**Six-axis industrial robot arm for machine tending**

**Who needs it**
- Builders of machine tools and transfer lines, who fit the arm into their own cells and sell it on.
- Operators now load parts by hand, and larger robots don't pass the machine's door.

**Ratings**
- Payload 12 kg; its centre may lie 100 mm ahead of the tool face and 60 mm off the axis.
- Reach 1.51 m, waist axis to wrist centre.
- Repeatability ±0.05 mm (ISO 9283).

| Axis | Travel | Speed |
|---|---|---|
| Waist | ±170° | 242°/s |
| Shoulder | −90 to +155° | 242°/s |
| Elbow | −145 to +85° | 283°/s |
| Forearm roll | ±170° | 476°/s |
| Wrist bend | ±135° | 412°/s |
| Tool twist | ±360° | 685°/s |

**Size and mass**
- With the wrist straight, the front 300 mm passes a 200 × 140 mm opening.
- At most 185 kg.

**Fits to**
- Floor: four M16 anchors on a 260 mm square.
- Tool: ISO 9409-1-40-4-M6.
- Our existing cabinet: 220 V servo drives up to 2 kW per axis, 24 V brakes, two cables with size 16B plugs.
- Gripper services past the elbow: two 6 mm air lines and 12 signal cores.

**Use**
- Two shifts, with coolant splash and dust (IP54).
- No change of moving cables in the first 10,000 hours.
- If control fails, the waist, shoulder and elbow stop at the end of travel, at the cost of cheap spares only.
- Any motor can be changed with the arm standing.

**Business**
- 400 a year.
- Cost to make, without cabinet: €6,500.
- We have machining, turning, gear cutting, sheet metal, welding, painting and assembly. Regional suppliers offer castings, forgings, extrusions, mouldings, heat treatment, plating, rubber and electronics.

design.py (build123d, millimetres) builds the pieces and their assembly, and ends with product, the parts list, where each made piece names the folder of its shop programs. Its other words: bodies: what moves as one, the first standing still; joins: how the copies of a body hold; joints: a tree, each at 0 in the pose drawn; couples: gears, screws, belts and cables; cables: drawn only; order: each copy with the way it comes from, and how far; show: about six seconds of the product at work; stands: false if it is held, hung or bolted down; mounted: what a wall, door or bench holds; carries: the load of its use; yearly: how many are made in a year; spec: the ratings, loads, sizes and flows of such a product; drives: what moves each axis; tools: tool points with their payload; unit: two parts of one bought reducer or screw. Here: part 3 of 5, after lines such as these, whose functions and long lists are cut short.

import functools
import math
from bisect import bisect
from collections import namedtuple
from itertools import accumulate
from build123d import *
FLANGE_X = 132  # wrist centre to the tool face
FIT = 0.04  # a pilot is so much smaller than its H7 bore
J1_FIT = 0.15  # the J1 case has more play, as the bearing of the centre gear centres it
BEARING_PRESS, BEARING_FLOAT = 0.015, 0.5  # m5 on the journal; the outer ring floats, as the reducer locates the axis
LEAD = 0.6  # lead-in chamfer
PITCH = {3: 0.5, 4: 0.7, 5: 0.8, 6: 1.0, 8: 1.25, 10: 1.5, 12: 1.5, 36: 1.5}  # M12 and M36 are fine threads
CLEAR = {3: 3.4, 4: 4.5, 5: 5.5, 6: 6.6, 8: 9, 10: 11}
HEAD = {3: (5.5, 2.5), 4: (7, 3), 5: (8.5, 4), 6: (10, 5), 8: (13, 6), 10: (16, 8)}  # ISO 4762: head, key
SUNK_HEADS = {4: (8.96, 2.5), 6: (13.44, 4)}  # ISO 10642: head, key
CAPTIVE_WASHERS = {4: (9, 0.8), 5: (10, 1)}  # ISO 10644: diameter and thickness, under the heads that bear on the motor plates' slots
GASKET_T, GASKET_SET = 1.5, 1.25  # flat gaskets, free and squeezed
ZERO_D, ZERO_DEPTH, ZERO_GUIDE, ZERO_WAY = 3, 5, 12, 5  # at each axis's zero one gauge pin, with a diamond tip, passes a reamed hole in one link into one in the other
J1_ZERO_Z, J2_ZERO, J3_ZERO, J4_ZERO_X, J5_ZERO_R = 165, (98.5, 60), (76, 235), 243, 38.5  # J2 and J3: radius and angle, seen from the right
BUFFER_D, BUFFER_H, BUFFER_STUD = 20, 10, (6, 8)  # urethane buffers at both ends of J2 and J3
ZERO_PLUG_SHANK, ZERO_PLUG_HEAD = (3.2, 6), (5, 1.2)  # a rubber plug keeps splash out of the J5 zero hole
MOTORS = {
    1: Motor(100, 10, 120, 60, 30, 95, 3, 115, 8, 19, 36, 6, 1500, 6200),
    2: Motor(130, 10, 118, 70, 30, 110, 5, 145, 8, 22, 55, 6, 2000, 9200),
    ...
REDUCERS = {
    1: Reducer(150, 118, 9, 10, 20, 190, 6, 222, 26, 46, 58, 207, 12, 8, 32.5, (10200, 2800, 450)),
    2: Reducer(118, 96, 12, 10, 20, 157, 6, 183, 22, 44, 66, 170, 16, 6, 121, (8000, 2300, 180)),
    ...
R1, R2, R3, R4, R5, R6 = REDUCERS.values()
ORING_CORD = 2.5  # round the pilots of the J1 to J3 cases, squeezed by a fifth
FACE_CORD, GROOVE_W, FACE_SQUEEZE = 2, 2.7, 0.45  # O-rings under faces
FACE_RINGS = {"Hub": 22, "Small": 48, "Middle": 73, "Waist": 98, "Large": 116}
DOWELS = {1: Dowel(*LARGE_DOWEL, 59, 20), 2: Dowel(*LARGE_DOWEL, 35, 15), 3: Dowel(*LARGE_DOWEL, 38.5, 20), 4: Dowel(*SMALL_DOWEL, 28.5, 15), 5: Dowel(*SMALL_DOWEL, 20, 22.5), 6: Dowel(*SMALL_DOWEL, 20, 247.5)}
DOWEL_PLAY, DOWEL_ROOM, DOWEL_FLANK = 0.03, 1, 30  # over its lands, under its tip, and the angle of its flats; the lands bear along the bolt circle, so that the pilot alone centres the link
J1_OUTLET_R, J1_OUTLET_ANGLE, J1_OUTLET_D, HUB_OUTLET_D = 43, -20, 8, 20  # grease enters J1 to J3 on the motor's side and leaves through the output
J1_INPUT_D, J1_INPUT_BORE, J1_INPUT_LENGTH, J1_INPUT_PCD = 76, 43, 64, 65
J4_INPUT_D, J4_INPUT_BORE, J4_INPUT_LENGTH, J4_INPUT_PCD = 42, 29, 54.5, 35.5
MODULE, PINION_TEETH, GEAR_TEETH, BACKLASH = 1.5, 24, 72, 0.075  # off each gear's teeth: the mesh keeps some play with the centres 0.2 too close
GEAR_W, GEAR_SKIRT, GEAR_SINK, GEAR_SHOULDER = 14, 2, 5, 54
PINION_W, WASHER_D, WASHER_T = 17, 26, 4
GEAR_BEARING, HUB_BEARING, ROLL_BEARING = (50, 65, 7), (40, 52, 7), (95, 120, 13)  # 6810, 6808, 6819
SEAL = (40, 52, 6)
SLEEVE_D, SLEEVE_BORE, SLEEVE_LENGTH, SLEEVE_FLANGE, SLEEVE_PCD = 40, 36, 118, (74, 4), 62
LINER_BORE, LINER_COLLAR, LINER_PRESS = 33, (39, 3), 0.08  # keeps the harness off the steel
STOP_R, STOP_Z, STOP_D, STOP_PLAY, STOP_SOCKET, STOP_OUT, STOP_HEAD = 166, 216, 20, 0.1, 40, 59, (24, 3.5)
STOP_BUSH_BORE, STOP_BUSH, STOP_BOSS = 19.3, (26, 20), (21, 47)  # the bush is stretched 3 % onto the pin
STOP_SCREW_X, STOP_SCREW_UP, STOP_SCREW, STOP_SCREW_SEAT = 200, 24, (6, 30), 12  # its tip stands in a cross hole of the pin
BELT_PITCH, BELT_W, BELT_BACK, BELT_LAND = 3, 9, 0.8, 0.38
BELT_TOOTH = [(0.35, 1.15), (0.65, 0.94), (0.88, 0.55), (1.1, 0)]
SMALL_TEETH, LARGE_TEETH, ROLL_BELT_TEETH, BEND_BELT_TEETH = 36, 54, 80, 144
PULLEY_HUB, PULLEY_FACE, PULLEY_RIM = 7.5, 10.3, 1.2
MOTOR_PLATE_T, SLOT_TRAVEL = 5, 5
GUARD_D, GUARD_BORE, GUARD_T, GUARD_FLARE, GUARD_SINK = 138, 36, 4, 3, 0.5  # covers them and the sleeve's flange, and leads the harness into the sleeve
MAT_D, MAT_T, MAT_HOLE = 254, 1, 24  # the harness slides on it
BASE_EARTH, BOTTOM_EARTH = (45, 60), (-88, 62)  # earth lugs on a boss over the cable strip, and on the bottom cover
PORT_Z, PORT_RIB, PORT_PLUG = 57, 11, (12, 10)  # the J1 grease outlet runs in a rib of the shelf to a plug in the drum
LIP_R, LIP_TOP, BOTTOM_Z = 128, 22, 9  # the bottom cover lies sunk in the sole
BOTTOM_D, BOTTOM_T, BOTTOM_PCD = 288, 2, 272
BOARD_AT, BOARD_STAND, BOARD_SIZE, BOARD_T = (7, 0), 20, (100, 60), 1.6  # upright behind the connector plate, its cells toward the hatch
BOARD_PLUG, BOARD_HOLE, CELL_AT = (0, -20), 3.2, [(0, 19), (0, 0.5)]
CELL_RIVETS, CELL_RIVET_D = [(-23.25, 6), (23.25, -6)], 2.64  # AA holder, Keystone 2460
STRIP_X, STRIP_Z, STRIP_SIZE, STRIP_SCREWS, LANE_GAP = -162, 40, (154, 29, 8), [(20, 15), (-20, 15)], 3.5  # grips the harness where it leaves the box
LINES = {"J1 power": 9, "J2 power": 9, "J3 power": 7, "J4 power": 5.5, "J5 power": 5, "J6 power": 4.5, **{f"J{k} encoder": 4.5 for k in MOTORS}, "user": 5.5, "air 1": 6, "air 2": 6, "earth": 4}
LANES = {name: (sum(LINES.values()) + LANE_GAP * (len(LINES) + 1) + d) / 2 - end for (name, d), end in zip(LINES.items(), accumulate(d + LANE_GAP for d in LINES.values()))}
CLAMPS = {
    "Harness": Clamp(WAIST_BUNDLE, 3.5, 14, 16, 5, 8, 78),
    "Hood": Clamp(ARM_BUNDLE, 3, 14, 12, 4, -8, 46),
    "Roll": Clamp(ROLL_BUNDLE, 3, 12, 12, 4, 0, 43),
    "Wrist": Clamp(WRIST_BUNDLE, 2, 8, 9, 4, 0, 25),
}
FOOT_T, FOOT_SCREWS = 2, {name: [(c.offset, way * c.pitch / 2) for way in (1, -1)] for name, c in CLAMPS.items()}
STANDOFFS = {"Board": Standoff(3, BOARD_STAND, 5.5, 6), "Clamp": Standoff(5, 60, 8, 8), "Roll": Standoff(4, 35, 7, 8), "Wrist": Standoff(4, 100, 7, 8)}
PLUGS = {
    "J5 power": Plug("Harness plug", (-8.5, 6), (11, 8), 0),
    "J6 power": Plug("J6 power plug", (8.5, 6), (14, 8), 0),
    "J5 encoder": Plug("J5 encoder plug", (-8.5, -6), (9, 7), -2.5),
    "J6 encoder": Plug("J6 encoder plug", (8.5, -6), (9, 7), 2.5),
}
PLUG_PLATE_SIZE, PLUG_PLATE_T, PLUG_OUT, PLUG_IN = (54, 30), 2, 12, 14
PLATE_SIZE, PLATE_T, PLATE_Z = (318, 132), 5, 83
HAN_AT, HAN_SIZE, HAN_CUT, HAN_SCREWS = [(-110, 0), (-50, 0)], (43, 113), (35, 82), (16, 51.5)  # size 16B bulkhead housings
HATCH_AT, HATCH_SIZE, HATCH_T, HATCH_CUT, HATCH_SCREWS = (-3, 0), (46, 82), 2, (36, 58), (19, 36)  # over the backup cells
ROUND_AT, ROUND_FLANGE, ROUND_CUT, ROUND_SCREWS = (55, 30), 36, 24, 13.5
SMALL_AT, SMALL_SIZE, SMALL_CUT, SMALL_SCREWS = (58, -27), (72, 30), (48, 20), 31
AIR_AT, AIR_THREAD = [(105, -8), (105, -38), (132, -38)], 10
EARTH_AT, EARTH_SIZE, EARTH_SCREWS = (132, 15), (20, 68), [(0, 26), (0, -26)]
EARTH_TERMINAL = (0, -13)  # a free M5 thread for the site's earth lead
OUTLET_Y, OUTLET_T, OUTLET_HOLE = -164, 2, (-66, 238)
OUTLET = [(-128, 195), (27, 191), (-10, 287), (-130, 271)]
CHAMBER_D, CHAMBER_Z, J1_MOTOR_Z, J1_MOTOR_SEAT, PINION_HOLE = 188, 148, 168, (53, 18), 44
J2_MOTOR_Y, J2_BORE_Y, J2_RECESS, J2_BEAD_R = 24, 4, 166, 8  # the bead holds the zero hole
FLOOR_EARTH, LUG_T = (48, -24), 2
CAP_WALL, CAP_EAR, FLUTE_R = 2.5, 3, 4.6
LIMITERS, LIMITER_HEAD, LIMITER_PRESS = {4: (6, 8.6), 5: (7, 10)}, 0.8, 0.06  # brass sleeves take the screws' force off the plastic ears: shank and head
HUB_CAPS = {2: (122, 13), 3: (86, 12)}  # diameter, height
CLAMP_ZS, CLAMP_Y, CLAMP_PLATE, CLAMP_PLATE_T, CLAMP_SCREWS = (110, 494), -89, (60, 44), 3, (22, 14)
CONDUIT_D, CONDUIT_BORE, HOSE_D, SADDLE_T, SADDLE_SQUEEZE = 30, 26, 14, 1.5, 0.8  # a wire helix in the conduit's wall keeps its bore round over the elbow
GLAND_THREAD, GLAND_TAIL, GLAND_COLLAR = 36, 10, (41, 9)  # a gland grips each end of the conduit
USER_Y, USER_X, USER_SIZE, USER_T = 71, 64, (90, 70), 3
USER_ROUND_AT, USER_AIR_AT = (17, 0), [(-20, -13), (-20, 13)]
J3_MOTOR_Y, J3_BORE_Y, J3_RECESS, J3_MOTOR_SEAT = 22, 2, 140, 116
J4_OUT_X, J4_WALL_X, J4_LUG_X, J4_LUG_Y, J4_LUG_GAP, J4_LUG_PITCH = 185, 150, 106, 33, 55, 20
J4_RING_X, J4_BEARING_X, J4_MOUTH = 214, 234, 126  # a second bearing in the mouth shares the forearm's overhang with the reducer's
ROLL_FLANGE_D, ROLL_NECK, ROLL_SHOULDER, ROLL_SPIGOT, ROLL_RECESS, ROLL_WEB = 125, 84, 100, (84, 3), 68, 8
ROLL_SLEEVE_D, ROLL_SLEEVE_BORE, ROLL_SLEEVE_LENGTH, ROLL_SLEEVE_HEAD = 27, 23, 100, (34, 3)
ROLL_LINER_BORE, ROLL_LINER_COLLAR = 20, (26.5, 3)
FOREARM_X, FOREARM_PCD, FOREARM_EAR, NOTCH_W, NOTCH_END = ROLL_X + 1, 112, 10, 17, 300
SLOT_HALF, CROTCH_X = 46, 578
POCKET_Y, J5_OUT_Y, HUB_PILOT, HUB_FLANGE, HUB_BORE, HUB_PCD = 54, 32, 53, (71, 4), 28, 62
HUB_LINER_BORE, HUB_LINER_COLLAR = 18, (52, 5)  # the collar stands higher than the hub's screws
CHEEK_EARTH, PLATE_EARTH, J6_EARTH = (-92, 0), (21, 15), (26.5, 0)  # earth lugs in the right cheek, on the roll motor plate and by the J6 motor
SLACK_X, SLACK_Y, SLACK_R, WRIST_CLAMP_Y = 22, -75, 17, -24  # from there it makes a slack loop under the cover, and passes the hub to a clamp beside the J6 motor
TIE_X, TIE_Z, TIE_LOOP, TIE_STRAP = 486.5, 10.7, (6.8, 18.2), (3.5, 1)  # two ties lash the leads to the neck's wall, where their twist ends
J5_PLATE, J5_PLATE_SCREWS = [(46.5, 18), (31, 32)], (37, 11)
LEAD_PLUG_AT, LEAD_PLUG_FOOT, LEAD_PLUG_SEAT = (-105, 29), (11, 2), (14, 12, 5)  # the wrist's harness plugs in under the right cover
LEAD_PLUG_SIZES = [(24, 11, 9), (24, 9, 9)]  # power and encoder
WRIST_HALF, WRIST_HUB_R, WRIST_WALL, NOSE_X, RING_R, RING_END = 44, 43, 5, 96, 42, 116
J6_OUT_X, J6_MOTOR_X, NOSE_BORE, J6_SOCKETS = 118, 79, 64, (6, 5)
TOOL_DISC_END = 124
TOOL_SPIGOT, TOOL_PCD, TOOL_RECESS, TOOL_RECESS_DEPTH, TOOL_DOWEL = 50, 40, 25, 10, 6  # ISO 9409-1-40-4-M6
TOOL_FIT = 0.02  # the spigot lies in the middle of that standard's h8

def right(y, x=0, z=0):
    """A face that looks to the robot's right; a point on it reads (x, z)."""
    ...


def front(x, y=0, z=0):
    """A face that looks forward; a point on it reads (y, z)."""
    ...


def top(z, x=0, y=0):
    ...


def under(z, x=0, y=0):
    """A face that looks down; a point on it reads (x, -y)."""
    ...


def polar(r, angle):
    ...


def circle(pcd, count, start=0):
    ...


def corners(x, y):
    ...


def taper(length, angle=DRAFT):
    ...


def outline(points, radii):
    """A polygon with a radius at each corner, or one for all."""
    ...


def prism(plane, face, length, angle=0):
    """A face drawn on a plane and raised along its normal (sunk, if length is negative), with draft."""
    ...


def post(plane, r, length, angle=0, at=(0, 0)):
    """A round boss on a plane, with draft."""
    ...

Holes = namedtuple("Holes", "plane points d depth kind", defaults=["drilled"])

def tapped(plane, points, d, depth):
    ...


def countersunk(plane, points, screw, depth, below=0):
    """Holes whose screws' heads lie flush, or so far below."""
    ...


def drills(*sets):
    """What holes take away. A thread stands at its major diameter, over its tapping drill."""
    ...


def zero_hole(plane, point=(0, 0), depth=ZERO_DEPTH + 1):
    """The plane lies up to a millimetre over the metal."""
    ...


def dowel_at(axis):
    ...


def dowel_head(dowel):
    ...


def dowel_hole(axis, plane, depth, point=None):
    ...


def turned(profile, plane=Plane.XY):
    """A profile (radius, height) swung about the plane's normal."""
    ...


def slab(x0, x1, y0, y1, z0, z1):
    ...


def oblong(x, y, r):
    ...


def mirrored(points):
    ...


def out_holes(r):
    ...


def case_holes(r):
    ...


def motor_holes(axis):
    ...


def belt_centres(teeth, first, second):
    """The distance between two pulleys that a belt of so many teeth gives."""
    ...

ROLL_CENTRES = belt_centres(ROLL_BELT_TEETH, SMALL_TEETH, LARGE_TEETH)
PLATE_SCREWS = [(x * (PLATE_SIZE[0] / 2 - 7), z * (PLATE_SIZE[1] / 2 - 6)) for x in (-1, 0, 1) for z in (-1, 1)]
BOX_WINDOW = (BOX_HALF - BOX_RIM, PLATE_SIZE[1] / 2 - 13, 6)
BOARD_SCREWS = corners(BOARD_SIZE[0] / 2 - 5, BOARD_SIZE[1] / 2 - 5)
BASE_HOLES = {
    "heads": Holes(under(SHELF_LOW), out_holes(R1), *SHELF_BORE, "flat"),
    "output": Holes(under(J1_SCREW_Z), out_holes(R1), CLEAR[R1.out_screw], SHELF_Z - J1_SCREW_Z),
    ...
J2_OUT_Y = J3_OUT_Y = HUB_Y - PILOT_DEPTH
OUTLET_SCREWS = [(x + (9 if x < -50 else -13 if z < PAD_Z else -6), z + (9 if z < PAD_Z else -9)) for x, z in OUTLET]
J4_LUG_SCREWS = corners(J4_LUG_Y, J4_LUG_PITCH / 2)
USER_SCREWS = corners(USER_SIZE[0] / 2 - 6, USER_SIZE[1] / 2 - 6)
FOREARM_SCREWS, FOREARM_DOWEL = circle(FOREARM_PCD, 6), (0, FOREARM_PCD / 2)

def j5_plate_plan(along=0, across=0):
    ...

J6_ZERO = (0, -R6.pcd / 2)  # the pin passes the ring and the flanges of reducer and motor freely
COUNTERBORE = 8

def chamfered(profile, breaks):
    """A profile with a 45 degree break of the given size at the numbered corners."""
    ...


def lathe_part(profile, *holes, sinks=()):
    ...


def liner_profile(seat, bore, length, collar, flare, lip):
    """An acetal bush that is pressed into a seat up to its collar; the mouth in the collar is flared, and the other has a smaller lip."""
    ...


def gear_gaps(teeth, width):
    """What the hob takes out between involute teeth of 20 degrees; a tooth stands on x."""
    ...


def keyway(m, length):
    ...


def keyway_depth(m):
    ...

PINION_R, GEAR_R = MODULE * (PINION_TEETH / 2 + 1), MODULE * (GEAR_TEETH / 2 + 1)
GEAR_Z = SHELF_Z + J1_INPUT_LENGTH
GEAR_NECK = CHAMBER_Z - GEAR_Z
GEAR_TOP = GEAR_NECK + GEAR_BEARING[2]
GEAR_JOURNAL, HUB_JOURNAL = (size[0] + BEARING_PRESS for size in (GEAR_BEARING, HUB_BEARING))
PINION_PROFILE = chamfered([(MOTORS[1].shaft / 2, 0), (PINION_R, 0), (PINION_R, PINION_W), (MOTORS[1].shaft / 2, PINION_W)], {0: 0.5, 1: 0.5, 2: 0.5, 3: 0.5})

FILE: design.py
GEAR_PROFILE = chamfered([(J1_INPUT_BORE / 2, 0), (J1_INPUT_D / 2, 0), (J1_INPUT_D / 2, -GEAR_SKIRT), (J1_INPUT_D / 2 + 5, -GEAR_SKIRT), (J1_INPUT_D / 2 + 5, 0), (GEAR_R, 0), (GEAR_R, GEAR_W), (GEAR_SHOULDER / 2, GEAR_W),
                          (GEAR_SHOULDER / 2, GEAR_NECK), (GEAR_JOURNAL / 2, GEAR_NECK), (GEAR_JOURNAL / 2, GEAR_TOP), (J1_INPUT_BORE / 2, GEAR_TOP)], {2: 0.4, 5: 0.5, 6: 0.5, 10: 0.5, 11: 0.5})
GEAR_HOLES = [Holes(top(GEAR_W), circle(J1_INPUT_PCD, 6), COUNTERBORE, GEAR_SINK, "flat"), Holes(top(GEAR_W - GEAR_SINK), circle(J1_INPUT_PCD, 6), CLEAR[4], GEAR_W - GEAR_SINK)]
SINK = (SUNK_HEADS[6][0] - CLEAR[6]) / 2
WASHER_PROFILE = chamfered([(CLEAR[6] / 2, 0), (WASHER_D / 2, 0), (WASHER_D / 2, WASHER_T), (CLEAR[6] / 2, WASHER_T)], {2: 0.5, 3: SINK})
SLEEVE_PROFILE = chamfered([(SLEEVE_BORE / 2, -SLEEVE_FLANGE[1]), (SLEEVE_FLANGE[0] / 2, -SLEEVE_FLANGE[1]), (SLEEVE_FLANGE[0] / 2, 0), ((SLEEVE_D - FIT) / 2, 0), ((SLEEVE_D - FIT) / 2, SLEEVE_LENGTH - SLEEVE_FLANGE[1]),
                            (SLEEVE_BORE / 2, SLEEVE_LENGTH - SLEEVE_FLANGE[1])], {0: 0.6, 1: 0.5, 4: 0.8, 5: 0.5})

SLEEVE_SINKS = countersunk(under(-SLEEVE_FLANGE[1]), BASE_HOLES["sleeve"].points, 4, SLEEVE_FLANGE[1])
LINER_PROFILE = liner_profile(SLEEVE_BORE, LINER_BORE, SLEEVE_LENGTH, LINER_COLLAR, 1.5, 0.6)
GUARD_PROFILE = chamfered([(GUARD_BORE / 2, 0), (GUARD_D / 2, 0), (GUARD_D / 2, GUARD_T), (GUARD_BORE / 2, GUARD_T)], {0: 0.5, 2: 1.5, 3: GUARD_FLARE})
GUARD_SINKS = countersunk(top(GUARD_T), BASE_HOLES["guard"].points, 4, GUARD_T, GUARD_SINK)
STOP_PROFILE = chamfered([(0, 1 - STOP_SOCKET), ((STOP_D - STOP_PLAY) / 2, 1 - STOP_SOCKET), ((STOP_D - STOP_PLAY) / 2, STOP_OUT - STOP_HEAD[1]), (STOP_HEAD[0] / 2, STOP_OUT - STOP_HEAD[1]), (STOP_HEAD[0] / 2, STOP_OUT),
                          (0, STOP_OUT)], {1: 1, 4: 0.5})
STOP_CROSS_HOLE = Holes(front(STOP_D / 2, 0, -STOP_SCREW_UP), [(0, 0)], CLEAR[STOP_SCREW[0]], STOP_D)
ROLL_PRESS = 0.07
ROLL_SLEEVE_PROFILE = chamfered([(ROLL_SLEEVE_BORE / 2, -ROLL_SLEEVE_LENGTH), (ROLL_SLEEVE_D / 2 - 0.2, -ROLL_SLEEVE_LENGTH), (ROLL_SLEEVE_D / 2 - 0.2, -ROLL_WEB - 1.5), ((ROLL_SLEEVE_D + ROLL_PRESS) / 2, -ROLL_WEB),
                                 ((ROLL_SLEEVE_D + ROLL_PRESS) / 2, 0), (ROLL_SLEEVE_HEAD[0] / 2, 0), (ROLL_SLEEVE_HEAD[0] / 2, ROLL_SLEEVE_HEAD[1]), (ROLL_SLEEVE_BORE / 2, ROLL_SLEEVE_HEAD[1])], {0: 0.6, 1: 0.4, 6: 0.5, 7: 1.5})
ROLL_LINER_PROFILE = liner_profile(ROLL_SLEEVE_BORE, ROLL_LINER_BORE, ROLL_SLEEVE_LENGTH + ROLL_SLEEVE_HEAD[1], ROLL_LINER_COLLAR, 2, 0.6)
ROLL_FACE, ROLL_SEAT = FOREARM_X - J4_OUT_X, J4_BEARING_X - J4_OUT_X
ROLL_JOURNAL, ROLL_BEARING_Z = ROLL_BEARING[0] + 2 * BEARING_PRESS, ROLL_SEAT - ROLL_BEARING[2]
ROLL_PROFILE = chamfered([(ROLL_SLEEVE_D / 2, 0), (R4.out / 2, 0), (R4.out / 2, -2), (ROLL_NECK / 2, -2), (ROLL_NECK / 2, ROLL_BEARING_Z - 1), (ROLL_JOURNAL / 2, ROLL_BEARING_Z - 1), (ROLL_JOURNAL / 2, ROLL_SEAT), (ROLL_SHOULDER / 2, ROLL_SEAT),
                          (ROLL_SHOULDER / 2, ROLL_SEAT + 1), (ROLL_FLANGE_D / 2, ROLL_SEAT + 1), (ROLL_FLANGE_D / 2, ROLL_FACE), ((ROLL_SPIGOT[0] - FIT) / 2, ROLL_FACE), ((ROLL_SPIGOT[0] - FIT) / 2, ROLL_FACE + ROLL_SPIGOT[1]),
                          (ROLL_RECESS / 2, ROLL_FACE + ROLL_SPIGOT[1]), (ROLL_RECESS / 2, ROLL_WEB), (ROLL_SLEEVE_D / 2, ROLL_WEB)], {2: 0.4, 3: 0.5, 5: 1, 9: 0.5, 10: 0.5, 12: LEAD, 13: 1, 15: LEAD})
ROLL_BACK = Plane((0, 0, 0), x_dir=(-1, 0, 0), z_dir=(0, 0, -1))  # read as the reducer's output is
ROLL_BACK_HOLES = [Holes(ROLL_BACK, out_holes(R4), CLEAR[4], ROLL_WEB), dowel_hole(4, ROLL_BACK, ROLL_WEB + 1.5)]
ROLL_HOLES = [tapped(top(ROLL_FACE), FOREARM_SCREWS, 6, ROLL_FACE - ROLL_SEAT + 2), dowel_hole(4, top(ROLL_FACE), DOWELS[4].sunk + 1, FOREARM_DOWEL)]
ROLL_ZERO = zero_hole(right(-ROLL_FLANGE_D / 2 - 0.5, 0, J4_ZERO_X - J4_OUT_X))
HUB_SHOULDER, HUB_END = WRIST_HALF - POCKET_Y, WRIST_HALF - POCKET_Y - HUB_BEARING[2]
HUB_PROFILE = chamfered([(HUB_BORE / 2, HUB_END), (HUB_JOURNAL / 2, HUB_END), (HUB_JOURNAL / 2, HUB_SHOULDER), (HUB_BEARING[0] / 2 + 1.5, HUB_SHOULDER), (HUB_BEARING[0] / 2 + 1.5, SLOT_HALF - POCKET_Y), ((HUB_PILOT - FIT) / 2, SLOT_HALF - POCKET_Y),
                         ((HUB_PILOT - FIT) / 2, 0), (HUB_FLANGE[0] / 2, 0), (HUB_FLANGE[0] / 2, HUB_FLANGE[1]), (HUB_BORE / 2, HUB_FLANGE[1])], {0: 0.5, 1: 0.5, 5: LEAD, 8: 0.5, 9: 1})
HUB_HOLES = [Holes(top(HUB_FLANGE[1]), circle(HUB_PCD, 4, 45), CLEAR[4], HUB_FLANGE[1])]
HUB_LINER_PROFILE = liner_profile(HUB_BORE, HUB_LINER_BORE, HUB_FLANGE[1] - HUB_END, HUB_LINER_COLLAR, 4, 3)
J6_SEAT = J6_OUT_X - R6.flange_to - J6_MOTOR_X
J6_FLOOR = J6_OUT_X - R6.length - J6_MOTOR_X - 1
J6_FLANGE_PROFILE = chamfered([(10, 3), (MOTORS[6].pilot / 2, 3), (MOTORS[6].pilot / 2, 0), ((NOSE_BORE - FIT) / 2, 0), ((NOSE_BORE - FIT) / 2, NOSE_X - J6_MOTOR_X), (R6.flange / 2, NOSE_X - J6_MOTOR_X), (R6.flange / 2, J6_SEAT),
                               (R6.body / 2, J6_SEAT), (R6.body / 2, J6_FLOOR), (10, J6_FLOOR)], {2: 0.4, 3: LEAD, 7: LEAD})
J6_POSTS = [(WRIST_CLAMP_Y, z) for _, z in FOOT_SCREWS["Wrist"]]
J6_FLANGE_HOLES = [Holes(under(NOSE_X - J6_MOTOR_X), [*case_holes(R6), *mirrored([J6_ZERO])], CLEAR[3], J6_SEAT - NOSE_X + J6_MOTOR_X), tapped(under(0), [*motor_holes(6), J6_EARTH, *J6_POSTS], 4, J6_FLOOR + 1.5)]
RING_X = J6_OUT_X - R6.flange_from
RING_SKIRT, RING_TOP, RING_SINK = NOSE_X + 0.3 - RING_X, RING_END - RING_X, 4
RING_PROFILE = chamfered([(R6.body / 2 + 0.05, 0), (R6.flange / 2 + 0.2, 0), (R6.flange / 2 + 0.2, RING_SKIRT), (RING_R, RING_SKIRT), (RING_R, RING_TOP), (R6.body / 2 + 0.05, RING_TOP)], {0: LEAD, 2: 0.4, 3: 0.4, 4: 1})
RING_HOLES = [Holes(top(RING_TOP), case_holes(R6), 6, RING_SINK, "flat"), Holes(top(RING_TOP - RING_SINK), case_holes(R6), CLEAR[3], RING_TOP - RING_SINK), Holes(top(RING_TOP), [J6_ZERO], CLEAR[ZERO_D], RING_TOP)]
TOOL_FACE, TOOL_DISC = FLANGE_X - J6_OUT_X, TOOL_DISC_END - J6_OUT_X
TOOL_WEB = TOOL_FACE - TOOL_RECESS_DEPTH
TOOL_PROFILE = chamfered([(0, 0), (R6.out / 2, 0), (R6.out / 2, -1.5), (RING_R, -1.5), (RING_R, TOOL_DISC), ((TOOL_SPIGOT - TOOL_FIT) / 2, TOOL_DISC), ((TOOL_SPIGOT - TOOL_FIT) / 2, TOOL_FACE), (TOOL_RECESS / 2, TOOL_FACE), (TOOL_RECESS / 2, TOOL_WEB), (0, TOOL_WEB)],
                         {2: 0.3, 3: 0.5, 4: 1.5, 6: LEAD, 7: LEAD})
TOOL_SINK, TOOL_TURN = 4, 180 / R6.out_count  # its own screws lie sunk between the tool's holes
TOOL_SCREWS = circle(R6.out_pcd, R6.out_count, TOOL_TURN)
TOOL_HOLES = [Holes(top(TOOL_FACE), TOOL_SCREWS, 6, TOOL_SINK, "flat"), Holes(top(TOOL_FACE - TOOL_SINK), TOOL_SCREWS, CLEAR[R6.out_screw], TOOL_FACE - TOOL_SINK),
              tapped(top(TOOL_FACE), circle(TOOL_PCD, 4, 45), 6, TOOL_FACE + 2), Holes(top(TOOL_FACE), [polar(TOOL_PCD / 2, 90)], TOOL_DOWEL, 8, "reamed"), zero_hole(top(TOOL_DISC), J6_ZERO, TOOL_DISC + 3)]
TOOL_JIG = dowel_hole(6, under(0), 6.5, polar(DOWELS[6].r, 90))
HUB_CAP_WALL, HUB_CAP_POST = 2.5, 18


def hub_cap_profile(axis):
    r, height = HUB_CAPS[axis][0] / 2, HUB_CAPS[axis][1]
    inner = height - HUB_CAP_WALL
    return chamfered([(CLEAR[6] / 2, 0), (HUB_CAP_POST / 2, 0), (HUB_CAP_POST / 2, inner), (r - HUB_CAP_WALL, inner), (r - HUB_CAP_WALL, 0), (r, 0), (r, height), (CLEAR[6] / 2, height)], {6: 1.5, 7: SINK})


def make_j1_pinion():
    with BuildPart() as pinion:
        add(lathe_part(PINION_PROFILE))
        add(gear_gaps(PINION_TEETH, PINION_W), mode=Mode.SUBTRACT)
        add(keyway(MOTORS[1], PINION_W), mode=Mode.SUBTRACT)
    return pinion.part


def make_centre_gear():
    with BuildPart() as gear:
        add(lathe_part(GEAR_PROFILE, *GEAR_HOLES))
        add(gear_gaps(GEAR_TEETH, GEAR_W), mode=Mode.SUBTRACT)
    return gear.part


def make_pinion_washer():
    return lathe_part(WASHER_PROFILE)


def make_waist_sleeve():
    return lathe_part(SLEEVE_PROFILE, sinks=SLEEVE_SINKS)


def make_waist_liner():
    return lathe_part(LINER_PROFILE)


def make_loop_guard():
    return lathe_part(GUARD_PROFILE, sinks=GUARD_SINKS)


def make_stop_pin():
    return lathe_part(STOP_PROFILE, STOP_CROSS_HOLE)


def make_roll_sleeve():
    return lathe_part(ROLL_SLEEVE_PROFILE)


def make_roll_liner():
    return lathe_part(ROLL_LINER_PROFILE)


def make_roll_flange():
    return lathe_part(ROLL_PROFILE, *ROLL_BACK_HOLES, *ROLL_HOLES, ROLL_ZERO)


def make_bend_hub():
    return lathe_part(HUB_PROFILE, *HUB_HOLES)


def make_hub_liner():
    return lathe_part(HUB_LINER_PROFILE)


def make_j6_motor_flange():
    return lathe_part(J6_FLANGE_PROFILE, *J6_FLANGE_HOLES)


def make_flange_ring():
    return lathe_part(RING_PROFILE, *RING_HOLES)


def make_tool_flange():
    return lathe_part(TOOL_PROFILE, *TOOL_HOLES, TOOL_JIG)


def make_shoulder_hub_cap():
    return lathe_part(hub_cap_profile(2))


def make_elbow_hub_cap():
    return lathe_part(hub_cap_profile(3))


# ---- Plates and gaskets: each lies on z = 0; one with no outline is a disc. A cut-out is (place, width, height, corner radius); taps are (points, size, pitch)

Plate = namedtuple("Plate", "outline radius thickness cuts taps", defaults=[()])


def shifted(points, by):
    return [(x + by[0], y + by[1]) for x, y in points]


def rounds(points, d):
    return [(point, d, d, d / 2) for point in points]


HAN_HOLES = [p for at in HAN_AT for p in shifted(corners(*HAN_SCREWS), at)]
ROUND_HOLES = corners(ROUND_SCREWS, ROUND_SCREWS)
SMALL_HOLES = [(SMALL_SCREWS, 0), (-SMALL_SCREWS, 0)]
HATCH_HOLES, BOARD_POSTS = corners(*HATCH_SCREWS), shifted([(-y, x) for x, y in BOARD_SCREWS], BOARD_AT)
J4_PLATE = [(14, 25), (38.5, 21), (38.5, -21), (31, -31), (31, -ROLL_CENTRES - 31)]
CONNECTOR_PLATE = Plate(corners(PLATE_SIZE[0] / 2, PLATE_SIZE[1] / 2), 4, PLATE_T,
                        [*rounds(PLATE_SCREWS, CLEAR[5]), *((at, *HAN_CUT, 2) for at in HAN_AT), (HATCH_AT, *HATCH_CUT, 4), *rounds([ROUND_AT], ROUND_CUT), *rounds([EARTH_AT], CLEAR[4]), (SMALL_AT, *SMALL_CUT, 2)],
                        [(HAN_HOLES + shifted(EARTH_SCREWS, EARTH_AT), 4, PITCH[4]), (shifted(ROUND_HOLES, ROUND_AT) + shifted(SMALL_HOLES, SMALL_AT), 3, PITCH[3]),
                         (shifted(HATCH_HOLES, HATCH_AT) + BOARD_POSTS, 3, PITCH[3]), (AIR_AT, AIR_THREAD, 1)])
PLATE_GASKET = Plate(CONNECTOR_PLATE.outline, 4, GASKET_T, [*rounds(PLATE_SCREWS, CLEAR[5]), ((0, 0), 2 * BOX_WINDOW[0], 2 * BOX_WINDOW[1], BOX_WINDOW[2])])
BATTERY_HATCH = Plate(corners(HATCH_SIZE[0] / 2, HATCH_SIZE[1] / 2), 3, HATCH_T, rounds(HATCH_HOLES, CLEAR[3]))
HATCH_GASKET = BATTERY_HATCH._replace(thickness=GASKET_T, cuts=[*BATTERY_HATCH.cuts, ((0, 0), *HATCH_CUT, 4)])
BOTTOM_COVER = Plate(None, BOTTOM_D / 2, BOTTOM_T, rounds(BASE_HOLES["bottom"].points, CLEAR[4]), [([BOTTOM_EARTH], 4, PITCH[4])])
BOTTOM_GASKET = Plate(None, BOTTOM_D / 2, GASKET_T, BOTTOM_COVER.cuts + rounds([(0, 0)], 2 * LIP_R + 2))
LOOP_MAT = Plate(None, MAT_D / 2, MAT_T, rounds([BOTTOM_EARTH], MAT_HOLE))
ROLL_POSTS = [(y, 0) for _, y in FOOT_SCREWS["Roll"]]
PLUG_PLATE = Plate(corners(PLUG_PLATE_SIZE[0] / 2, PLUG_PLATE_SIZE[1] / 2), 6, PLUG_PLATE_T, [*rounds(ROLL_POSTS, CLEAR[4]), *((plug.at, *plug.size, 0.5) for plug in PLUGS.values())])
USER_PLATE = Plate(corners(USER_SIZE[0] / 2, USER_SIZE[1] / 2), 5, USER_T, [*rounds(USER_SCREWS, CLEAR[4]), *rounds([USER_ROUND_AT], ROUND_CUT)], [(shifted(ROUND_HOLES, USER_ROUND_AT), 3, PITCH[3]), (USER_AIR_AT, AIR_THREAD, 1)])
OUTLET_COVER = Plate(OUTLET, 7, OUTLET_T, [*rounds(OUTLET_SCREWS, CLEAR[5]), *rounds([OUTLET_HOLE], GLAND_THREAD + 0.5)])
EARTH_BAR = Plate(corners(EARTH_SIZE[0] / 2, EARTH_SIZE[1] / 2), 2, PLATE_T, rounds(EARTH_SCREWS, CLEAR[4]), [([(0, 0)], 4, PITCH[4]), ([EARTH_TERMINAL], 5, PITCH[5])])
CONDUIT_PLATE = Plate(corners(CLAMP_PLATE[0] / 2, CLAMP_PLATE[1] / 2), 8, CLAMP_PLATE_T, rounds(corners(*CLAMP_SCREWS), CLEAR[5]))
ROLL_MOTOR_PLATE = Plate(J4_PLATE + [(-x, y) for x, y in J4_PLATE[::-1]], 6, MOTOR_PLATE_T,
                         [*((at, CLEAR[5], CLEAR[5] + SLOT_TRAVEL, CLEAR[5] / 2) for at in J4_LUG_SCREWS), ((0, 0), ROLL_SLEEVE_D + 3, ROLL_SLEEVE_D + 3 + SLOT_TRAVEL, (ROLL_SLEEVE_D + 3) / 2), *rounds([(0, -ROLL_CENTRES)], MOTORS[4].pilot + 0.6)],
                         [(shifted(motor_holes(4), (0, -ROLL_CENTRES)), 5, PITCH[5]), ([PLATE_EARTH, *ROLL_POSTS], 4, PITCH[4])])
BEND_MOTOR_PLATE = Plate(j5_plate_plan(), 6, MOTOR_PLATE_T, [*((at, CLEAR[4] + SLOT_TRAVEL, CLEAR[4], CLEAR[4] / 2) for at in corners(*J5_PLATE_SCREWS)), *rounds([(0, 0)], MOTORS[5].pilot + 0.6)], [(motor_holes(5), 5, PITCH[5])])


def cut_out(at, width, height, r):
    with BuildSketch() as shape:
        with Locations(at):
            if width == height == 2 * r:
                Circle(r)
            elif min(width, height) == 2 * r:
                SlotOverall(max(width, height), 2 * r, rotation=90 * (height > width))
            else:
                RectangleRounded(width, height, r)
    return shape.face()


def blank(plate):
    return outline(plate.outline, plate.radius) if plate.outline else cut_out(*rounds([(0, 0)], 2 * plate.radius)[0])


def flat_part(plate):
    with BuildPart() as part:
        with BuildSketch():
            add(blank(plate))
            add([cut_out(*cut) for cut in [*plate.cuts, *(hole for points, d, _ in plate.taps for hole in rounds(points, d))]], mode=Mode.SUBTRACT)
        extrude(amount=plate.thickness)
    return part.part


def make_connector_plate():
    return flat_part(CONNECTOR_PLATE)


def make_plate_gasket():
    return flat_part(PLATE_GASKET)


def make_battery_hatch():
    return flat_part(BATTERY_HATCH)


def make_hatch_gasket():
    return flat_part(HATCH_GASKET)


def make_bottom_cover():
    return flat_part(BOTTOM_COVER)


def make_bottom_gasket():
    return flat_part(BOTTOM_GASKET)


def make_loop_mat():
    return flat_part(LOOP_MAT)


def make_plug_plate():
    return flat_part(PLUG_PLATE)


def make_user_plate():
    return flat_part(USER_PLATE)


def make_outlet_cover():
    return flat_part(OUTLET_COVER)


def make_earth_bar():
    return flat_part(EARTH_BAR)


def make_conduit_plate():
    return flat_part(CONDUIT_PLATE)


def make_roll_motor_plate():
    return flat_part(ROLL_MOTOR_PLATE)


def make_bend_motor_plate():
    return flat_part(BEND_MOTOR_PLATE)


def make_backup_board():
    return flat_part(Plate(corners(BOARD_SIZE[0] / 2, BOARD_SIZE[1] / 2), 0, BOARD_T, rounds(BOARD_SCREWS, BOARD_HOLE) + rounds([p for at in CELL_AT for p in shifted(CELL_RIVETS, at)], CELL_RIVET_D)))


# ---- Bought parts

SHOULDER_D, SHOULDER_LENGTH = 24, J1_MOTOR_Z - GEAR_Z - PINION_W  # on the J1 motor's shaft, for the pinion


def socket(af, z, depth):
    return Solid.extrude(Face(Wire.make_polygon([(x, y, z) for x, y in circle(af / math.cos(math.pi / 6), 6)])), (0, 0, -depth))


@functools.cache
def make_screw(d, length):
    r, key = HEAD[d][0] / 2, HEAD[d][1]
    with BuildPart() as screw:
        add(turned(chamfered([(0, -length), (d / 2, -length), (d / 2, 0), (r, 0), (r, d), (0, d)], {1: 0.1 * d, 4: 0.1 * d})))
        add(socket(key, d, 0.55 * d), mode=Mode.SUBTRACT)
    return screw.part


@functools.cache
def make_sunk_screw(d, length):
    r, key = SUNK_HEADS[d][0] / 2, SUNK_HEADS[d][1]
    with BuildPart() as screw:
        add(turned(chamfered([(0, -length), (d / 2, -length), (d / 2, d / 2 - r), (r, 0), (0, 0)], {1: 0.1 * d})))
        add(socket(key, 0, 0.4 * d), mode=Mode.SUBTRACT)
    return screw.part


@functools.cache
def make_washered_screw(d, length):
    """Its captive washer bears on z = 0; the length counts from under the head."""
    washer, thickness = CAPTIVE_WASHERS[d]
    with BuildPart() as screw:
        add([Pos(0, 0, thickness) * make_screw(d, length), post(top(0), washer / 2, thickness)])
    return screw.part


def motor_plugs(axis):
    """Where the power and the encoder line plug into a motor, and which way they leave."""
    m = MOTORS[axis]
    if axis == 6:
        return [((J6_SOCKETS[0], way * J6_SOCKETS[1], -m.length - m.cap_length - 8), (0, 0, -1)) for way in (1, -1)]
    return [((m.cap / 2 + 8, way * m.frame / 9, -m.length - m.cap_length / 2), (1, 0, 0)) for way in (1, -1)]


def rotor_profile(axis, gap=0):
    """The rotor inside its case: journal, magnet core, brake disc and the stub that carries the encoder."""
    m = MOTORS[axis]
    journal, core, brake = (SHOULDER_D if axis == 1 else m.shaft - 0.01) / 2 + gap, m.frame / 4 + gap, 0.3 * m.frame + gap
    near, far, disc, end = gap - m.flange - 8, -round(0.72 * m.length) - gap, 16 - m.length, -m.length - m.cap_length / 2 - gap
    return [(journal, m.pilot_length), (journal, near), (core, near), (core, far), (journal, far), (journal, disc + gap), (brake, disc + gap), (brake, disc - 3 - gap), (3 + gap, disc - 3 - gap), (3 + gap, end), (0, end), (0, m.pilot_length)]


def make_motor(axis):
    """The case: its flange bears on z = 0, and the shaft points up."""
    m = MOTORS[axis]
    half, relief = m.frame / 2, HEAD[m.screw][0] / 2 + 1
    with BuildPart() as case:
        add(prism(top(0), oblong(half, half, m.frame / 10 + (axis == 2) * 13), -m.flange))
        with BuildSketch(top(-m.flange)):
            add(oblong(half - 0.5, half - 0.5, m.frame / 4))
            with Locations(*motor_holes(axis)):
                Circle(relief, mode=Mode.SUBTRACT)
            with Locations(*circle(m.pcd + 4 * relief, 4, 45)):
                Circle(2.4 * relief, mode=Mode.SUBTRACT)
        extrude(amount=m.flange - m.length)
        add(turned(chamfered([(0, -m.length), (m.cap / 2, -m.length), (m.cap / 2, -m.length - m.cap_length), (0, -m.length - m.cap_length)], {2: 3})))
        add(turned(chamfered([(0, 0), ((m.pilot - FIT) / 2, 0), ((m.pilot - FIT) / 2, m.pilot_length), (0, m.pilot_length)], {2: 0.5})))
        for at, way in motor_plugs(axis):
            add(post(Plane(at, z_dir=way), min(m.frame / 10, 8), -14))
        add([*drills(Holes(top(0), motor_holes(axis), CLEAR[m.screw], m.flange)), turned(rotor_profile(axis, 0.2))], mode=Mode.SUBTRACT)
    return case.part


def key_on(m, start, end):
    return slab(0, m.shaft / 2 + keyway_depth(m) - 0.3, -m.key / 2 + 0.01, m.key / 2 - 0.01, start, end)


def make_rotor(axis):
    m = MOTORS[axis]
    with BuildPart() as rotor:
        add(turned(rotor_profile(axis)))
        add(turned(chamfered([(0, 0), (m.shaft / 2 - 0.005, 0), (m.shaft / 2 - 0.005, m.shaft_length), (0, m.shaft_length)], {2: 0.5})))
        add(key_on(m, SHOULDER_LENGTH + 1 if axis == 1 else m.pilot_length + 7, m.shaft_length - 1))
        if axis == 1:
            add(post(top(0), SHOULDER_D / 2, SHOULDER_LENGTH))
            add(drills(Holes(top(m.shaft_length), [(0, 0)], 6, 17)), mode=Mode.SUBTRACT)
    return rotor.part


HOLLOW = {1: (J1_INPUT_BORE, J1_INPUT_D, J1_INPUT_LENGTH, J1_INPUT_PCD, 4), 4: (J4_INPUT_BORE, J4_INPUT_D, J4_INPUT_LENGTH, J4_INPUT_PCD, 3)}
MOTOR_FACE = {2: J2_MOTOR_Y - J2_OUT_Y, 3: J3_MOTOR_Y - J3_OUT_Y, 6: J6_OUT_X - J6_MOTOR_X}
ORING_Z, INPUT_THREAD, COLLAR = 5.5, 8.5, 3


def input_d(axis):
    return HOLLOW[axis][0] + 6 if axis in HOLLOW else MOTORS[axis].shaft + (axis != 5) * 2 * MOTORS[axis].key + 2


def make_reducer_case(axis):
    r = REDUCERS[axis]
    wall, hole, deep = (r.body - (J1_FIT if axis == 1 else FIT)) / 2, input_d(axis) / 2 + 0.4, r.thread + 4.4
    mouth = [(HOLLOW[axis][1] / 2 + 0.4, r.length), (HOLLOW[axis][1] / 2 + 0.4, r.length - 6.4), (hole, r.length - 6.4)] if axis in HOLLOW else [(hole, r.length)]
    with BuildPart() as case:
        add(turned(chamfered([(r.out / 2 + 0.4, r.case_from), (wall, r.case_from), (wall, r.flange_from), (r.flange / 2, r.flange_from), (r.flange / 2, r.flange_to), (wall, r.flange_to), (wall, r.length),
                              *mouth, (hole, deep + COLLAR + 0.2), (hole + COLLAR, deep + COLLAR + 0.2), (hole + COLLAR, deep), (r.out / 2 + 0.4, deep)], {1: 0.8, 6: 0.8})))
        add(drills(Holes(top(r.flange_to), case_holes(r) + [J6_ZERO] * (axis == 6), CLEAR[r.screw], r.flange_to - r.flange_from)), mode=Mode.SUBTRACT)
        if axis <= 3:
            z, floor = r.flange_to + ORING_Z, r.body / 2 - 0.8 * ORING_CORD
            add(turned([(floor, z - 1.7), (wall + 1, z - 1.7), (wall + 1, z + 1.7), (floor, z + 1.7)]), mode=Mode.SUBTRACT)
    return case.part


def make_reducer_output(axis):
    r, dowel = REDUCERS[axis], DOWELS[axis]
    hole = input_d(axis) / 2 + 0.4 if axis in HOLLOW else HUB_OUTLET_D / 2 if axis in HUB_CAPS else 0
    outlet = [Holes(top(r.thread + 4), BASE_HOLES["J1 outlet"].points, J1_OUTLET_D, r.thread + 4)] if axis == 1 else []
    return lathe_part(chamfered([(hole, 0), ((r.out - FIT) / 2, 0), ((r.out - FIT) / 2, r.thread + 4), (hole, r.thread + 4)], {1: 0.5}),
                      Holes(under(0), out_holes(r), r.out_screw, r.thread), Holes(under(0), mirrored([dowel_at(axis)]), dowel.d, dowel.sunk), *outlet)

def make_reducer_input(axis):
    r, m, half = REDUCERS[axis], MOTORS[axis], input_d(axis) / 2
    if axis in HOLLOW:
        bore, d, length, pcd, screw = HOLLOW[axis]
        return lathe_part(chamfered([(bore / 2, 1), (half, 1), (half, r.length - 6), ((d - FIT) / 2, r.length - 6), ((d - FIT) / 2, length), (bore / 2, length)], {4: 0.5}), Holes(top(length), circle(pcd, 6), screw, INPUT_THREAD))
    with BuildPart() as shaft:
        add(post(top(r.thread + 4.5), half + COLLAR, COLLAR - 0.1))  # sun gear or wave generator
        if axis == 5:
            add(post(top(r.thread + 4.5), half, r.length - r.thread - 4))
            add(post(top(r.length), m.shaft / 2 - 0.005, 20))
            add(key_on(m, r.length + 2, r.length + 19))
        else:
            floor, end = MOTOR_FACE[axis] - m.shaft_length - 1, MOTOR_FACE[axis] - m.pilot_length - 3
            add(turned(chamfered([(0, r.thread + 4.5), (half, r.thread + 4.5), (half, end), (m.shaft / 2, end), (m.shaft / 2, floor), (0, floor)], {3: 0.5})))
            add([post(top(floor), m.shaft / 2, end - floor), Pos(0, 0, floor) * keyway(m, end - floor)], mode=Mode.SUBTRACT)
    return shaft.part


def oring_floor(axis):
    return REDUCERS[axis].body - 1.6 * ORING_CORD


def make_oring(axis):
    """As it sits, stretched onto the floor of its groove."""
    with BuildPart() as ring:
        Torus((oring_floor(axis) + ORING_CORD) / 2, ORING_CORD / 2)
    return ring.part


def make_face_ring(size):
    with BuildPart() as ring:
        Torus((FACE_RINGS[size] + FACE_CORD) / 2, FACE_CORD / 2)
    return ring.part


def make_ring(inner, outer, width):
    return lathe_part(chamfered([(inner / 2, 0), (outer / 2, 0), (outer / 2, width), (inner / 2, width)], dict.fromkeys(range(4), 0.3)))


def make_bearing(size, outer):
    bore, d, width = size
    race = bore + 0.36 * (d - bore)
    with BuildPart() as ring:
        add(make_ring(race + 0.4, d, width) if outer else make_ring(bore, race, width))
        with Locations((0, 0, width / 2)):
            Torus((bore + d) / 4, 0.13 * (d - bore) + 0.05 * outer, mode=Mode.SUBTRACT if outer else Mode.ADD)  # the row of balls
    return ring.part


def make_shaft_seal():
    bore, d, width = SEAL
    return lathe_part([(bore / 2 - 0.3, 1.5), (bore / 2 + 1, 0.5), (bore / 2 + 2, 0.5), (bore / 2 + 2, width - 1.5), (d / 2 - 1.5, width - 1.5), (d / 2 - 1.5, 0), (d / 2 + 0.1, 0), (d / 2 + 0.1, width), (bore / 2 + 0.6, width)])


def pitch_radius(teeth):
    return teeth * BELT_PITCH / (2 * math.pi)


def belt_point(first, second, centres, s, h):
    """The point that lies s along the belt, clockwise from the top of the first pulley, and h outside its pitch line."""
    r1, r2 = pitch_radius(first), pitch_radius(second)
    a = math.asin((r1 - r2) / centres)
    run, wrap = centres * math.cos(a), r2 * (math.pi - 2 * a)
    if s < run:
        return (r1 + h) * math.sin(a) + s * math.cos(a), (r1 + h) * math.cos(a) - s * math.sin(a)
    if s < run + wrap:
        x, y = polar(r2 + h, math.degrees(math.pi / 2 - a - (s - run) / r2))
        return centres + x, y
    if s < 2 * run + wrap:
        return centres + (r2 + h) * math.sin(a) - (s - run - wrap) * math.cos(a), -(r2 + h) * math.cos(a) - (s - run - wrap) * math.sin(a)
    return polar(r1 + h, math.degrees(a - math.pi / 2 - (s - 2 * run - wrap) / r1))


def belt_phases(teeth, first, second):
    """The angle of a groove on each pulley, in degrees from the line of centres."""
    centres, r1, r2 = belt_centres(teeth, first, second), pitch_radius(first), pitch_radius(second)
    a = math.asin((r1 - r2) / centres)
    return math.degrees(math.pi / 2 - a + BELT_PITCH / 2 / r1) % (360 / first), math.degrees(math.pi / 2 - a - (BELT_PITCH / 2 - centres * math.cos(a)) / r2) % (360 / second)


def make_belt(teeth, first, second):
    centres = belt_centres(teeth, first, second)
    point = functools.partial(belt_point, first, second, centres)
    tooth = [(-u, d) for u, d in BELT_TOOTH[::-1]] + BELT_TOOTH
    r1, r2 = pitch_radius(first) + BELT_BACK, pitch_radius(second) + BELT_BACK
    a = 90 - math.degrees(math.asin((r1 - r2) / centres))
    near, far = polar(r1, a), shifted([polar(r2, a)], (centres, 0))[0]
    with BuildPart() as belt:
        with BuildSketch(top(-BELT_W / 2)):
            with BuildLine():
                Line(near, far)
                ThreePointArc(far, (centres + r2, 0), (far[0], -far[1]))
                Line((far[0], -far[1]), (near[0], -near[1]))
                ThreePointArc((near[0], -near[1]), (-r1, 0), near)
            make_face()
            add(outline([point((k + 0.5) * BELT_PITCH + u, -BELT_LAND - d) for k in range(teeth) for u, d in tooth], 0), mode=Mode.SUBTRACT)
        extrude(amount=BELT_W)
    return belt.part


def toothed_wheel(teeth, rims):
    """The teeth, with the belt's middle on z = 0, and a rim below (-1), above (1) or both."""
    r, groove = pitch_radius(teeth) - BELT_LAND, [(-1.2, 0), (-0.9, 0.75), (-0.45, 1.25), (0.45, 1.25), (0.9, 0.75), (1.2, 0)]
    with BuildPart() as wheel:
        add(prism(top(-PULLEY_FACE / 2), outline([polar(r - d, 360 * k / teeth + math.degrees(u / r)) for k in range(teeth) for u, d in groove], 0), PULLEY_FACE))
        add([post(top(way * PULLEY_FACE / 2), r + 2, way * PULLEY_RIM) for way in rims])
    return wheel.part


PULLEY_HALF = PULLEY_FACE / 2 + PULLEY_RIM
SET_SCREW = Plane((0, 13, -PULLEY_HALF - PULLEY_HUB / 2), z_dir=(0, 1, 0))
ROLL_PHASES, BEND_PHASES = belt_phases(ROLL_BELT_TEETH, SMALL_TEETH, LARGE_TEETH), belt_phases(BEND_BELT_TEETH, SMALL_TEETH, SMALL_TEETH)


def make_small_pulley(*rims):
    m = MOTORS[4]
    with BuildPart() as pulley:
        add(toothed_wheel(SMALL_TEETH, rims))
        add(post(top(-PULLEY_HALF), 13, -PULLEY_HUB))
        add([post(top(-20), m.shaft / 2, 40), Pos(0, 0, -20) * keyway(m, 40), post(SET_SCREW, 2, -10)], mode=Mode.SUBTRACT)
    return pulley.part


def make_set_screw():
    with BuildPart() as screw:
        add(turned([(0, -6), (1.25, -6), (2, -5.25), (2, 0), (0, 0)]))
        add(socket(2, 0, 2), mode=Mode.SUBTRACT)
    return screw.part


def make_large_pulley():
    with BuildPart() as pulley:
        add(toothed_wheel(LARGE_TEETH, [1]))
        add(post(top(-PULLEY_FACE / 2), J4_INPUT_D / 2 + 1, -PULLEY_RIM))
        add(post(top(PULLEY_HALF), J4_INPUT_D / 2 + 3, 3))
        add([post(top(-20), J4_INPUT_BORE / 2, 40), post(top(PULLEY_HALF), J4_INPUT_D / 2, 3)], mode=Mode.SUBTRACT)
        add(drills(Holes(top(PULLEY_HALF), circle(J4_INPUT_PCD, 6), CLEAR[3], 2 * PULLEY_HALF)), mode=Mode.SUBTRACT)
    return pulley.part


def make_eye_bolt():
    with BuildPart() as bolt:  # DIN 580 M10
        add(turned([(0, -17), (4.1, -17), (5, -16.1), (5, 0), (12.5, 0), (12.5, 3.6), (3, 8), (0, 8)]))
        with Locations(Location((0, 0, 22.5), (90, 0, 0))):
            Torus(17.5, 5)
    return bolt.part


def make_stop_bush():
    return make_ring(STOP_BUSH_BORE, *STOP_BUSH)


def make_buffer():
    d, length = BUFFER_STUD
    return lathe_part(chamfered([(0, -length), (d / 2, -length), (d / 2, 0), (BUFFER_D / 2, 0), (BUFFER_D / 2, BUFFER_H), (0, BUFFER_H)], {1: 0.6, 4: 2.5}))


def make_dowel(dowel):
    """A diamond pin: its shank stands on z = 0, the head's shoulder stops on the link, and the lands lie on y."""
    r, shank_r, shoulder = (dowel.d - DOWEL_PLAY) / 2, (dowel.shank + dowel.press) / 2, dowel.length - dowel_head(dowel)
    waist = dowel.land / 2 + taper(math.sqrt(r**2 - dowel.land**2 / 4), DOWEL_FLANK)
    tip = waist / taper(1, DOWEL_FLANK)
    with BuildPart() as pin:
        add(turned(chamfered([(0, shoulder), (r, shoulder), (r, dowel.length), (0, dowel.length)], {2: dowel.d / 10})))
        with BuildSketch():
            add(outline([(waist, 0), (0, tip), (-waist, 0), (0, -tip)], 0))
        extrude(amount=dowel.length, mode=Mode.INTERSECT)
        add(turned(chamfered([(0, 0), (shank_r, 0), (shank_r, shoulder), (0, shoulder)], {1: dowel.shank / 10})))
    return pin.part


def make_limiter(screw):
    (shank, head), bore = LIMITERS[screw], CLEAR[screw]
    return lathe_part(chamfered([(bore / 2, 0), (shank / 2, 0), (shank / 2, CAP_EAR), (head / 2, CAP_EAR), (head / 2, CAP_EAR + LIMITER_HEAD), (bore / 2, CAP_EAR + LIMITER_HEAD)], {1: 0.3}))


def make_standoff(name):
    d, height, af, stud_length = STANDOFFS[name]
    with BuildPart() as standoff:
        add([socket(af, height, height), post(top(0), d / 2, -stud_length)])
        add(post(top(height), d / 2, -2 * d), mode=Mode.SUBTRACT)
    return standoff.part


def make_grease_plug():
    d, length = PORT_PLUG
    with BuildPart() as plug:  # DIN 906
        add(turned(chamfered([(0, -length), (d / 2, -length), (d / 2, 0), (0, 0)], {1: 1})))
        add(socket(6, 0, 5), mode=Mode.SUBTRACT)
    return plug.part


def make_grease_nipple():
    with BuildPart() as nipple:  # DIN 71412 A, M6
        add(turned([(0, -5.5), (3, -5.5), (3, 3), (2.3, 4.5), (2.3, 6), (3.25, 7.5), (3.25, 8.5), (2.2, 10), (0, 10)]))
        add(socket(7, 3, 3))
    return nipple.part


def make_saddle(d, holes):
    """A two-hole saddle that lies on z = 0 and squeezes a conduit that runs along y."""
    with BuildPart() as saddle:
        for r, mode in ((d / 2 + SADDLE_T, Mode.ADD), (d / 2, Mode.SUBTRACT)):
            if mode == Mode.ADD:
                add(prism(top(0), oblong(holes + 7, 6, 5), SADDLE_T))
            with BuildSketch(right(6)):
                with Locations((0, d / 2 - SADDLE_SQUEEZE)):
                    Circle(r)
                    Rectangle(2 * r, d / 2, align=(Align.CENTER, Align.MAX))
                split(bisect_by=Plane.XZ, keep=Keep.BOTTOM)
            extrude(amount=12, mode=mode)
        add(drills(Holes(top(SADDLE_T), [(holes, 0), (-holes, 0)], CLEAR[5], SADDLE_T)), mode=Mode.SUBTRACT)
    return saddle.part


HAN_FLANGE, HAN_TAIL, SOCKET_FLANGE, SOCKET_TAIL, AIR_TAIL = 5, 24, 3, 16, 20


def make_han_connector(male):
    """The power inlet has pins and the signal inlet sockets, and their coding pins stand on opposite sides, so the cabinet's cables can't be swapped."""
    half, lever = HAN_SIZE[0] / 2, [(24, 9), (34, 9), (52, 30), (54, 46), (40, 50), (38, 44), (46, 40), (42, 30), (24, 18)]
    with BuildPart() as housing:
        add(prism(top(0), oblong(half, HAN_SIZE[1] / 2, 4), HAN_FLANGE))
        add(prism(top(0), oblong(half, 46.5, 5), 29))
        add(prism(top(14), oblong(half - 3, 43, 3), 20), mode=Mode.SUBTRACT)
        add(prism(top(-HAN_TAIL), oblong(HAN_CUT[0] / 2 - 1, HAN_CUT[1] / 2 - 1, 2), HAN_TAIL + 12))
        add(prism(top(10), oblong(14, 34, 2), 24))
        if male:
            add(prism(top(20), oblong(12.5, 32.5, 1), 14), mode=Mode.SUBTRACT)
            add([post(top(20), 1.25, 12, at=(x, y)) for x in (-8, 0, 8) for y in range(-27, 28, 6)])
        else:
            add(drills(Holes(top(34), [(x, y) for x in range(-10, 11, 5) for y in range(-30, 31, 6)], 2, 8)), mode=Mode.SUBTRACT)
        add([post(top(14), 2, 18, at=(13.5 if male else -13.5, y)) for y in (-38.5, 38.5)])
        add(drills(Holes(top(HAN_FLANGE), corners(*HAN_SCREWS), CLEAR[4], HAN_FLANGE)), mode=Mode.SUBTRACT)
        for way in (1, -1):  # locking levers
            add([prism(front(x), outline([(way * y, z) for y, z in lever], 2), 2.2) for x in (half - 0.2, -half - 2)])
            add(post(front(-half, way * 43, 46.5), 2.4, 2 * half))
    return housing.part


def make_round_socket():
    with BuildPart() as socket_:
        add(prism(top(0), oblong(ROUND_FLANGE / 2, ROUND_FLANGE / 2, 4), SOCKET_FLANGE))
        add(turned([(0, -SOCKET_TAIL), (ROUND_CUT / 2 - 0.5, -SOCKET_TAIL), (ROUND_CUT / 2 - 0.5, 0), (14, 0), (14, 19), (13, 20), (11, 20), (11, 12), (0, 12)]))
        add(drills(Holes(top(SOCKET_FLANGE), ROUND_HOLES, CLEAR[3], SOCKET_FLANGE)), mode=Mode.SUBTRACT)
    return socket_.part


def make_small_socket():
    with BuildPart() as socket_:
        add(prism(top(0), oblong(SMALL_SIZE[0] / 2, SMALL_SIZE[1] / 2, 6), SOCKET_FLANGE))
        add(prism(top(0), oblong(26, 13, 4), 22))
        add(prism(top(14), oblong(22, 9, 2), 10), mode=Mode.SUBTRACT)
        add(prism(top(-SOCKET_TAIL), oblong(SMALL_CUT[0] / 2 - 1, SMALL_CUT[1] / 2 - 1, 2), SOCKET_TAIL))
        add([post(right(17), 3, 34, at=(x, 12)) for x in (-14, 14)])  # latch pegs
        add(drills(Holes(top(SOCKET_FLANGE), SMALL_HOLES, CLEAR[3], SOCKET_FLANGE)), mode=Mode.SUBTRACT)
    return socket_.part


def make_air_fitting():
    with BuildPart() as fitting:
        add(turned([(2, -AIR_TAIL), (4.4, -AIR_TAIL), (4.4, -7), (AIR_THREAD / 2, -7), (AIR_THREAD / 2, 0), (6, 0), (6, 13), (5, 13), (5, 15), (6.5, 15), (6.5, 17), (3, 17), (3, 4), (2, 4)]))
        add(socket(14, 6, 6) - post(top(0), 4, 6))
    return fitting.part


def make_harness_plug(line):
    """Plug and socket, mated; its collar bears on z = 0, and two sprung ears catch behind the plate."""
    x, y = (size / 2 - 0.15 for size in PLUGS[line].size)
    behind = -PLUG_PLATE_T - 0.1
    with BuildPart() as plug:
        add(prism(top(-PLUG_IN), oblong(x, y, 0.6), PLUG_IN + PLUG_OUT))
        add(prism(top(0), oblong(x + 1.3, y, 0.6), 1.2))
        add(prism(top(1.2, PLUGS[line].key, y), oblong(0.8, 0.8, 0.3), PLUG_OUT - 3))  # key
        add([prism(right(2), outline([(way * (x - 0.5), behind), (way * (x + 0.7), behind), (way * (x - 0.5), behind - 5)], 0), 4) for way in (1, -1)])
    return plug.part


def make_lead_plug(k):
    """Plug and socket, mated, on a foot whose screw stands on the origin."""
    (length, width, height), (reach, t) = LEAD_PLUG_SIZES[k], LEAD_PLUG_FOOT
    with BuildPart() as plug:
        add(prism(top(0, 0, -reach), oblong(length / 2, width / 2, 4), height))
        add(prism(top(0, 0, -2.5), oblong(5, 7, 4), t))
        add(drills(Holes(top(t), [(0, 0)], CLEAR[4], t)), mode=Mode.SUBTRACT)
    return plug.part


def make_clamp(name):
    """A split ring round the bundle, on a foot with two holes."""
    c = CLAMPS[name]
    with BuildPart() as clamp:
        add(prism(top(0, c.offset), oblong(c.foot / 2, (c.pitch + c.foot) / 2, c.foot / 2 - 0.5), FOOT_T))
        add(post(top(0), c.bundle / 2 + c.wall, c.height))
        add(drills(Holes(top(c.height), [(0, 0)], c.bundle, c.height), Holes(top(FOOT_T), FOOT_SCREWS[name], CLEAR[c.screw], FOOT_T)), mode=Mode.SUBTRACT)
    return clamp.part


def make_cable_strip():
    width, height, thickness = STRIP_SIZE
    with BuildPart() as strip:
        add(prism(top(0, 0, STRIP_SCREWS[0][1] + 5 - height / 2), oblong(width / 2, height / 2, 3), thickness))
        add(drills(Holes(top(thickness), STRIP_SCREWS, CLEAR[4], thickness), *(Holes(top(thickness), [(-y, 0)], LINES[name], thickness) for name, y in LANES.items())), mode=Mode.SUBTRACT)
    return strip.part


def make_zero_plug():
    """Its head bears on z = 0."""
    (shank, length), (head, height) = ZERO_PLUG_SHANK, ZERO_PLUG_HEAD
    return lathe_part(chamfered([(0, -length), (shank / 2, -length), (shank / 2, 0), (head / 2, 0), (head / 2, height), (0, height)], {1: 0.4}))


def make_cable_tie():
    (half, depth), (width, t) = TIE_LOOP, TIE_STRAP
    with BuildPart() as tie:
        with BuildSketch(front(-width / 2)):
            for more, mode in ((t, Mode.ADD), (0, Mode.SUBTRACT)):
                add(outline(shifted(corners(half + more, depth / 2 + more), (0, -depth / 2)), [r + more for r in (0.5, 0.5, 2, 2)]), mode=mode)
        extrude(amount=width)
        add(prism(top(0), oblong(3, 3, 0.8), 4.5))
    return tie.part


LUG_END, LUG_WAY = (0, 7.6, 9), (0, 0.12, 1)
LUG_BARREL = 5.6  # DIN 46234, size 4-6: it takes the wire that comes and the wire that goes on; a last wire is doubled back


def make_earth_lug():
    with BuildPart() as lug:
        add(prism(top(0, 0, 2.6), oblong(4, 6.8, 3), LUG_T))
        add(post(Plane(LUG_END, z_dir=LUG_WAY), LUG_BARREL / 2, -8.6))
        add(drills(Holes(top(LUG_T), [(0, 0)], CLEAR[4], LUG_T)), mode=Mode.SUBTRACT)
    return lug.part
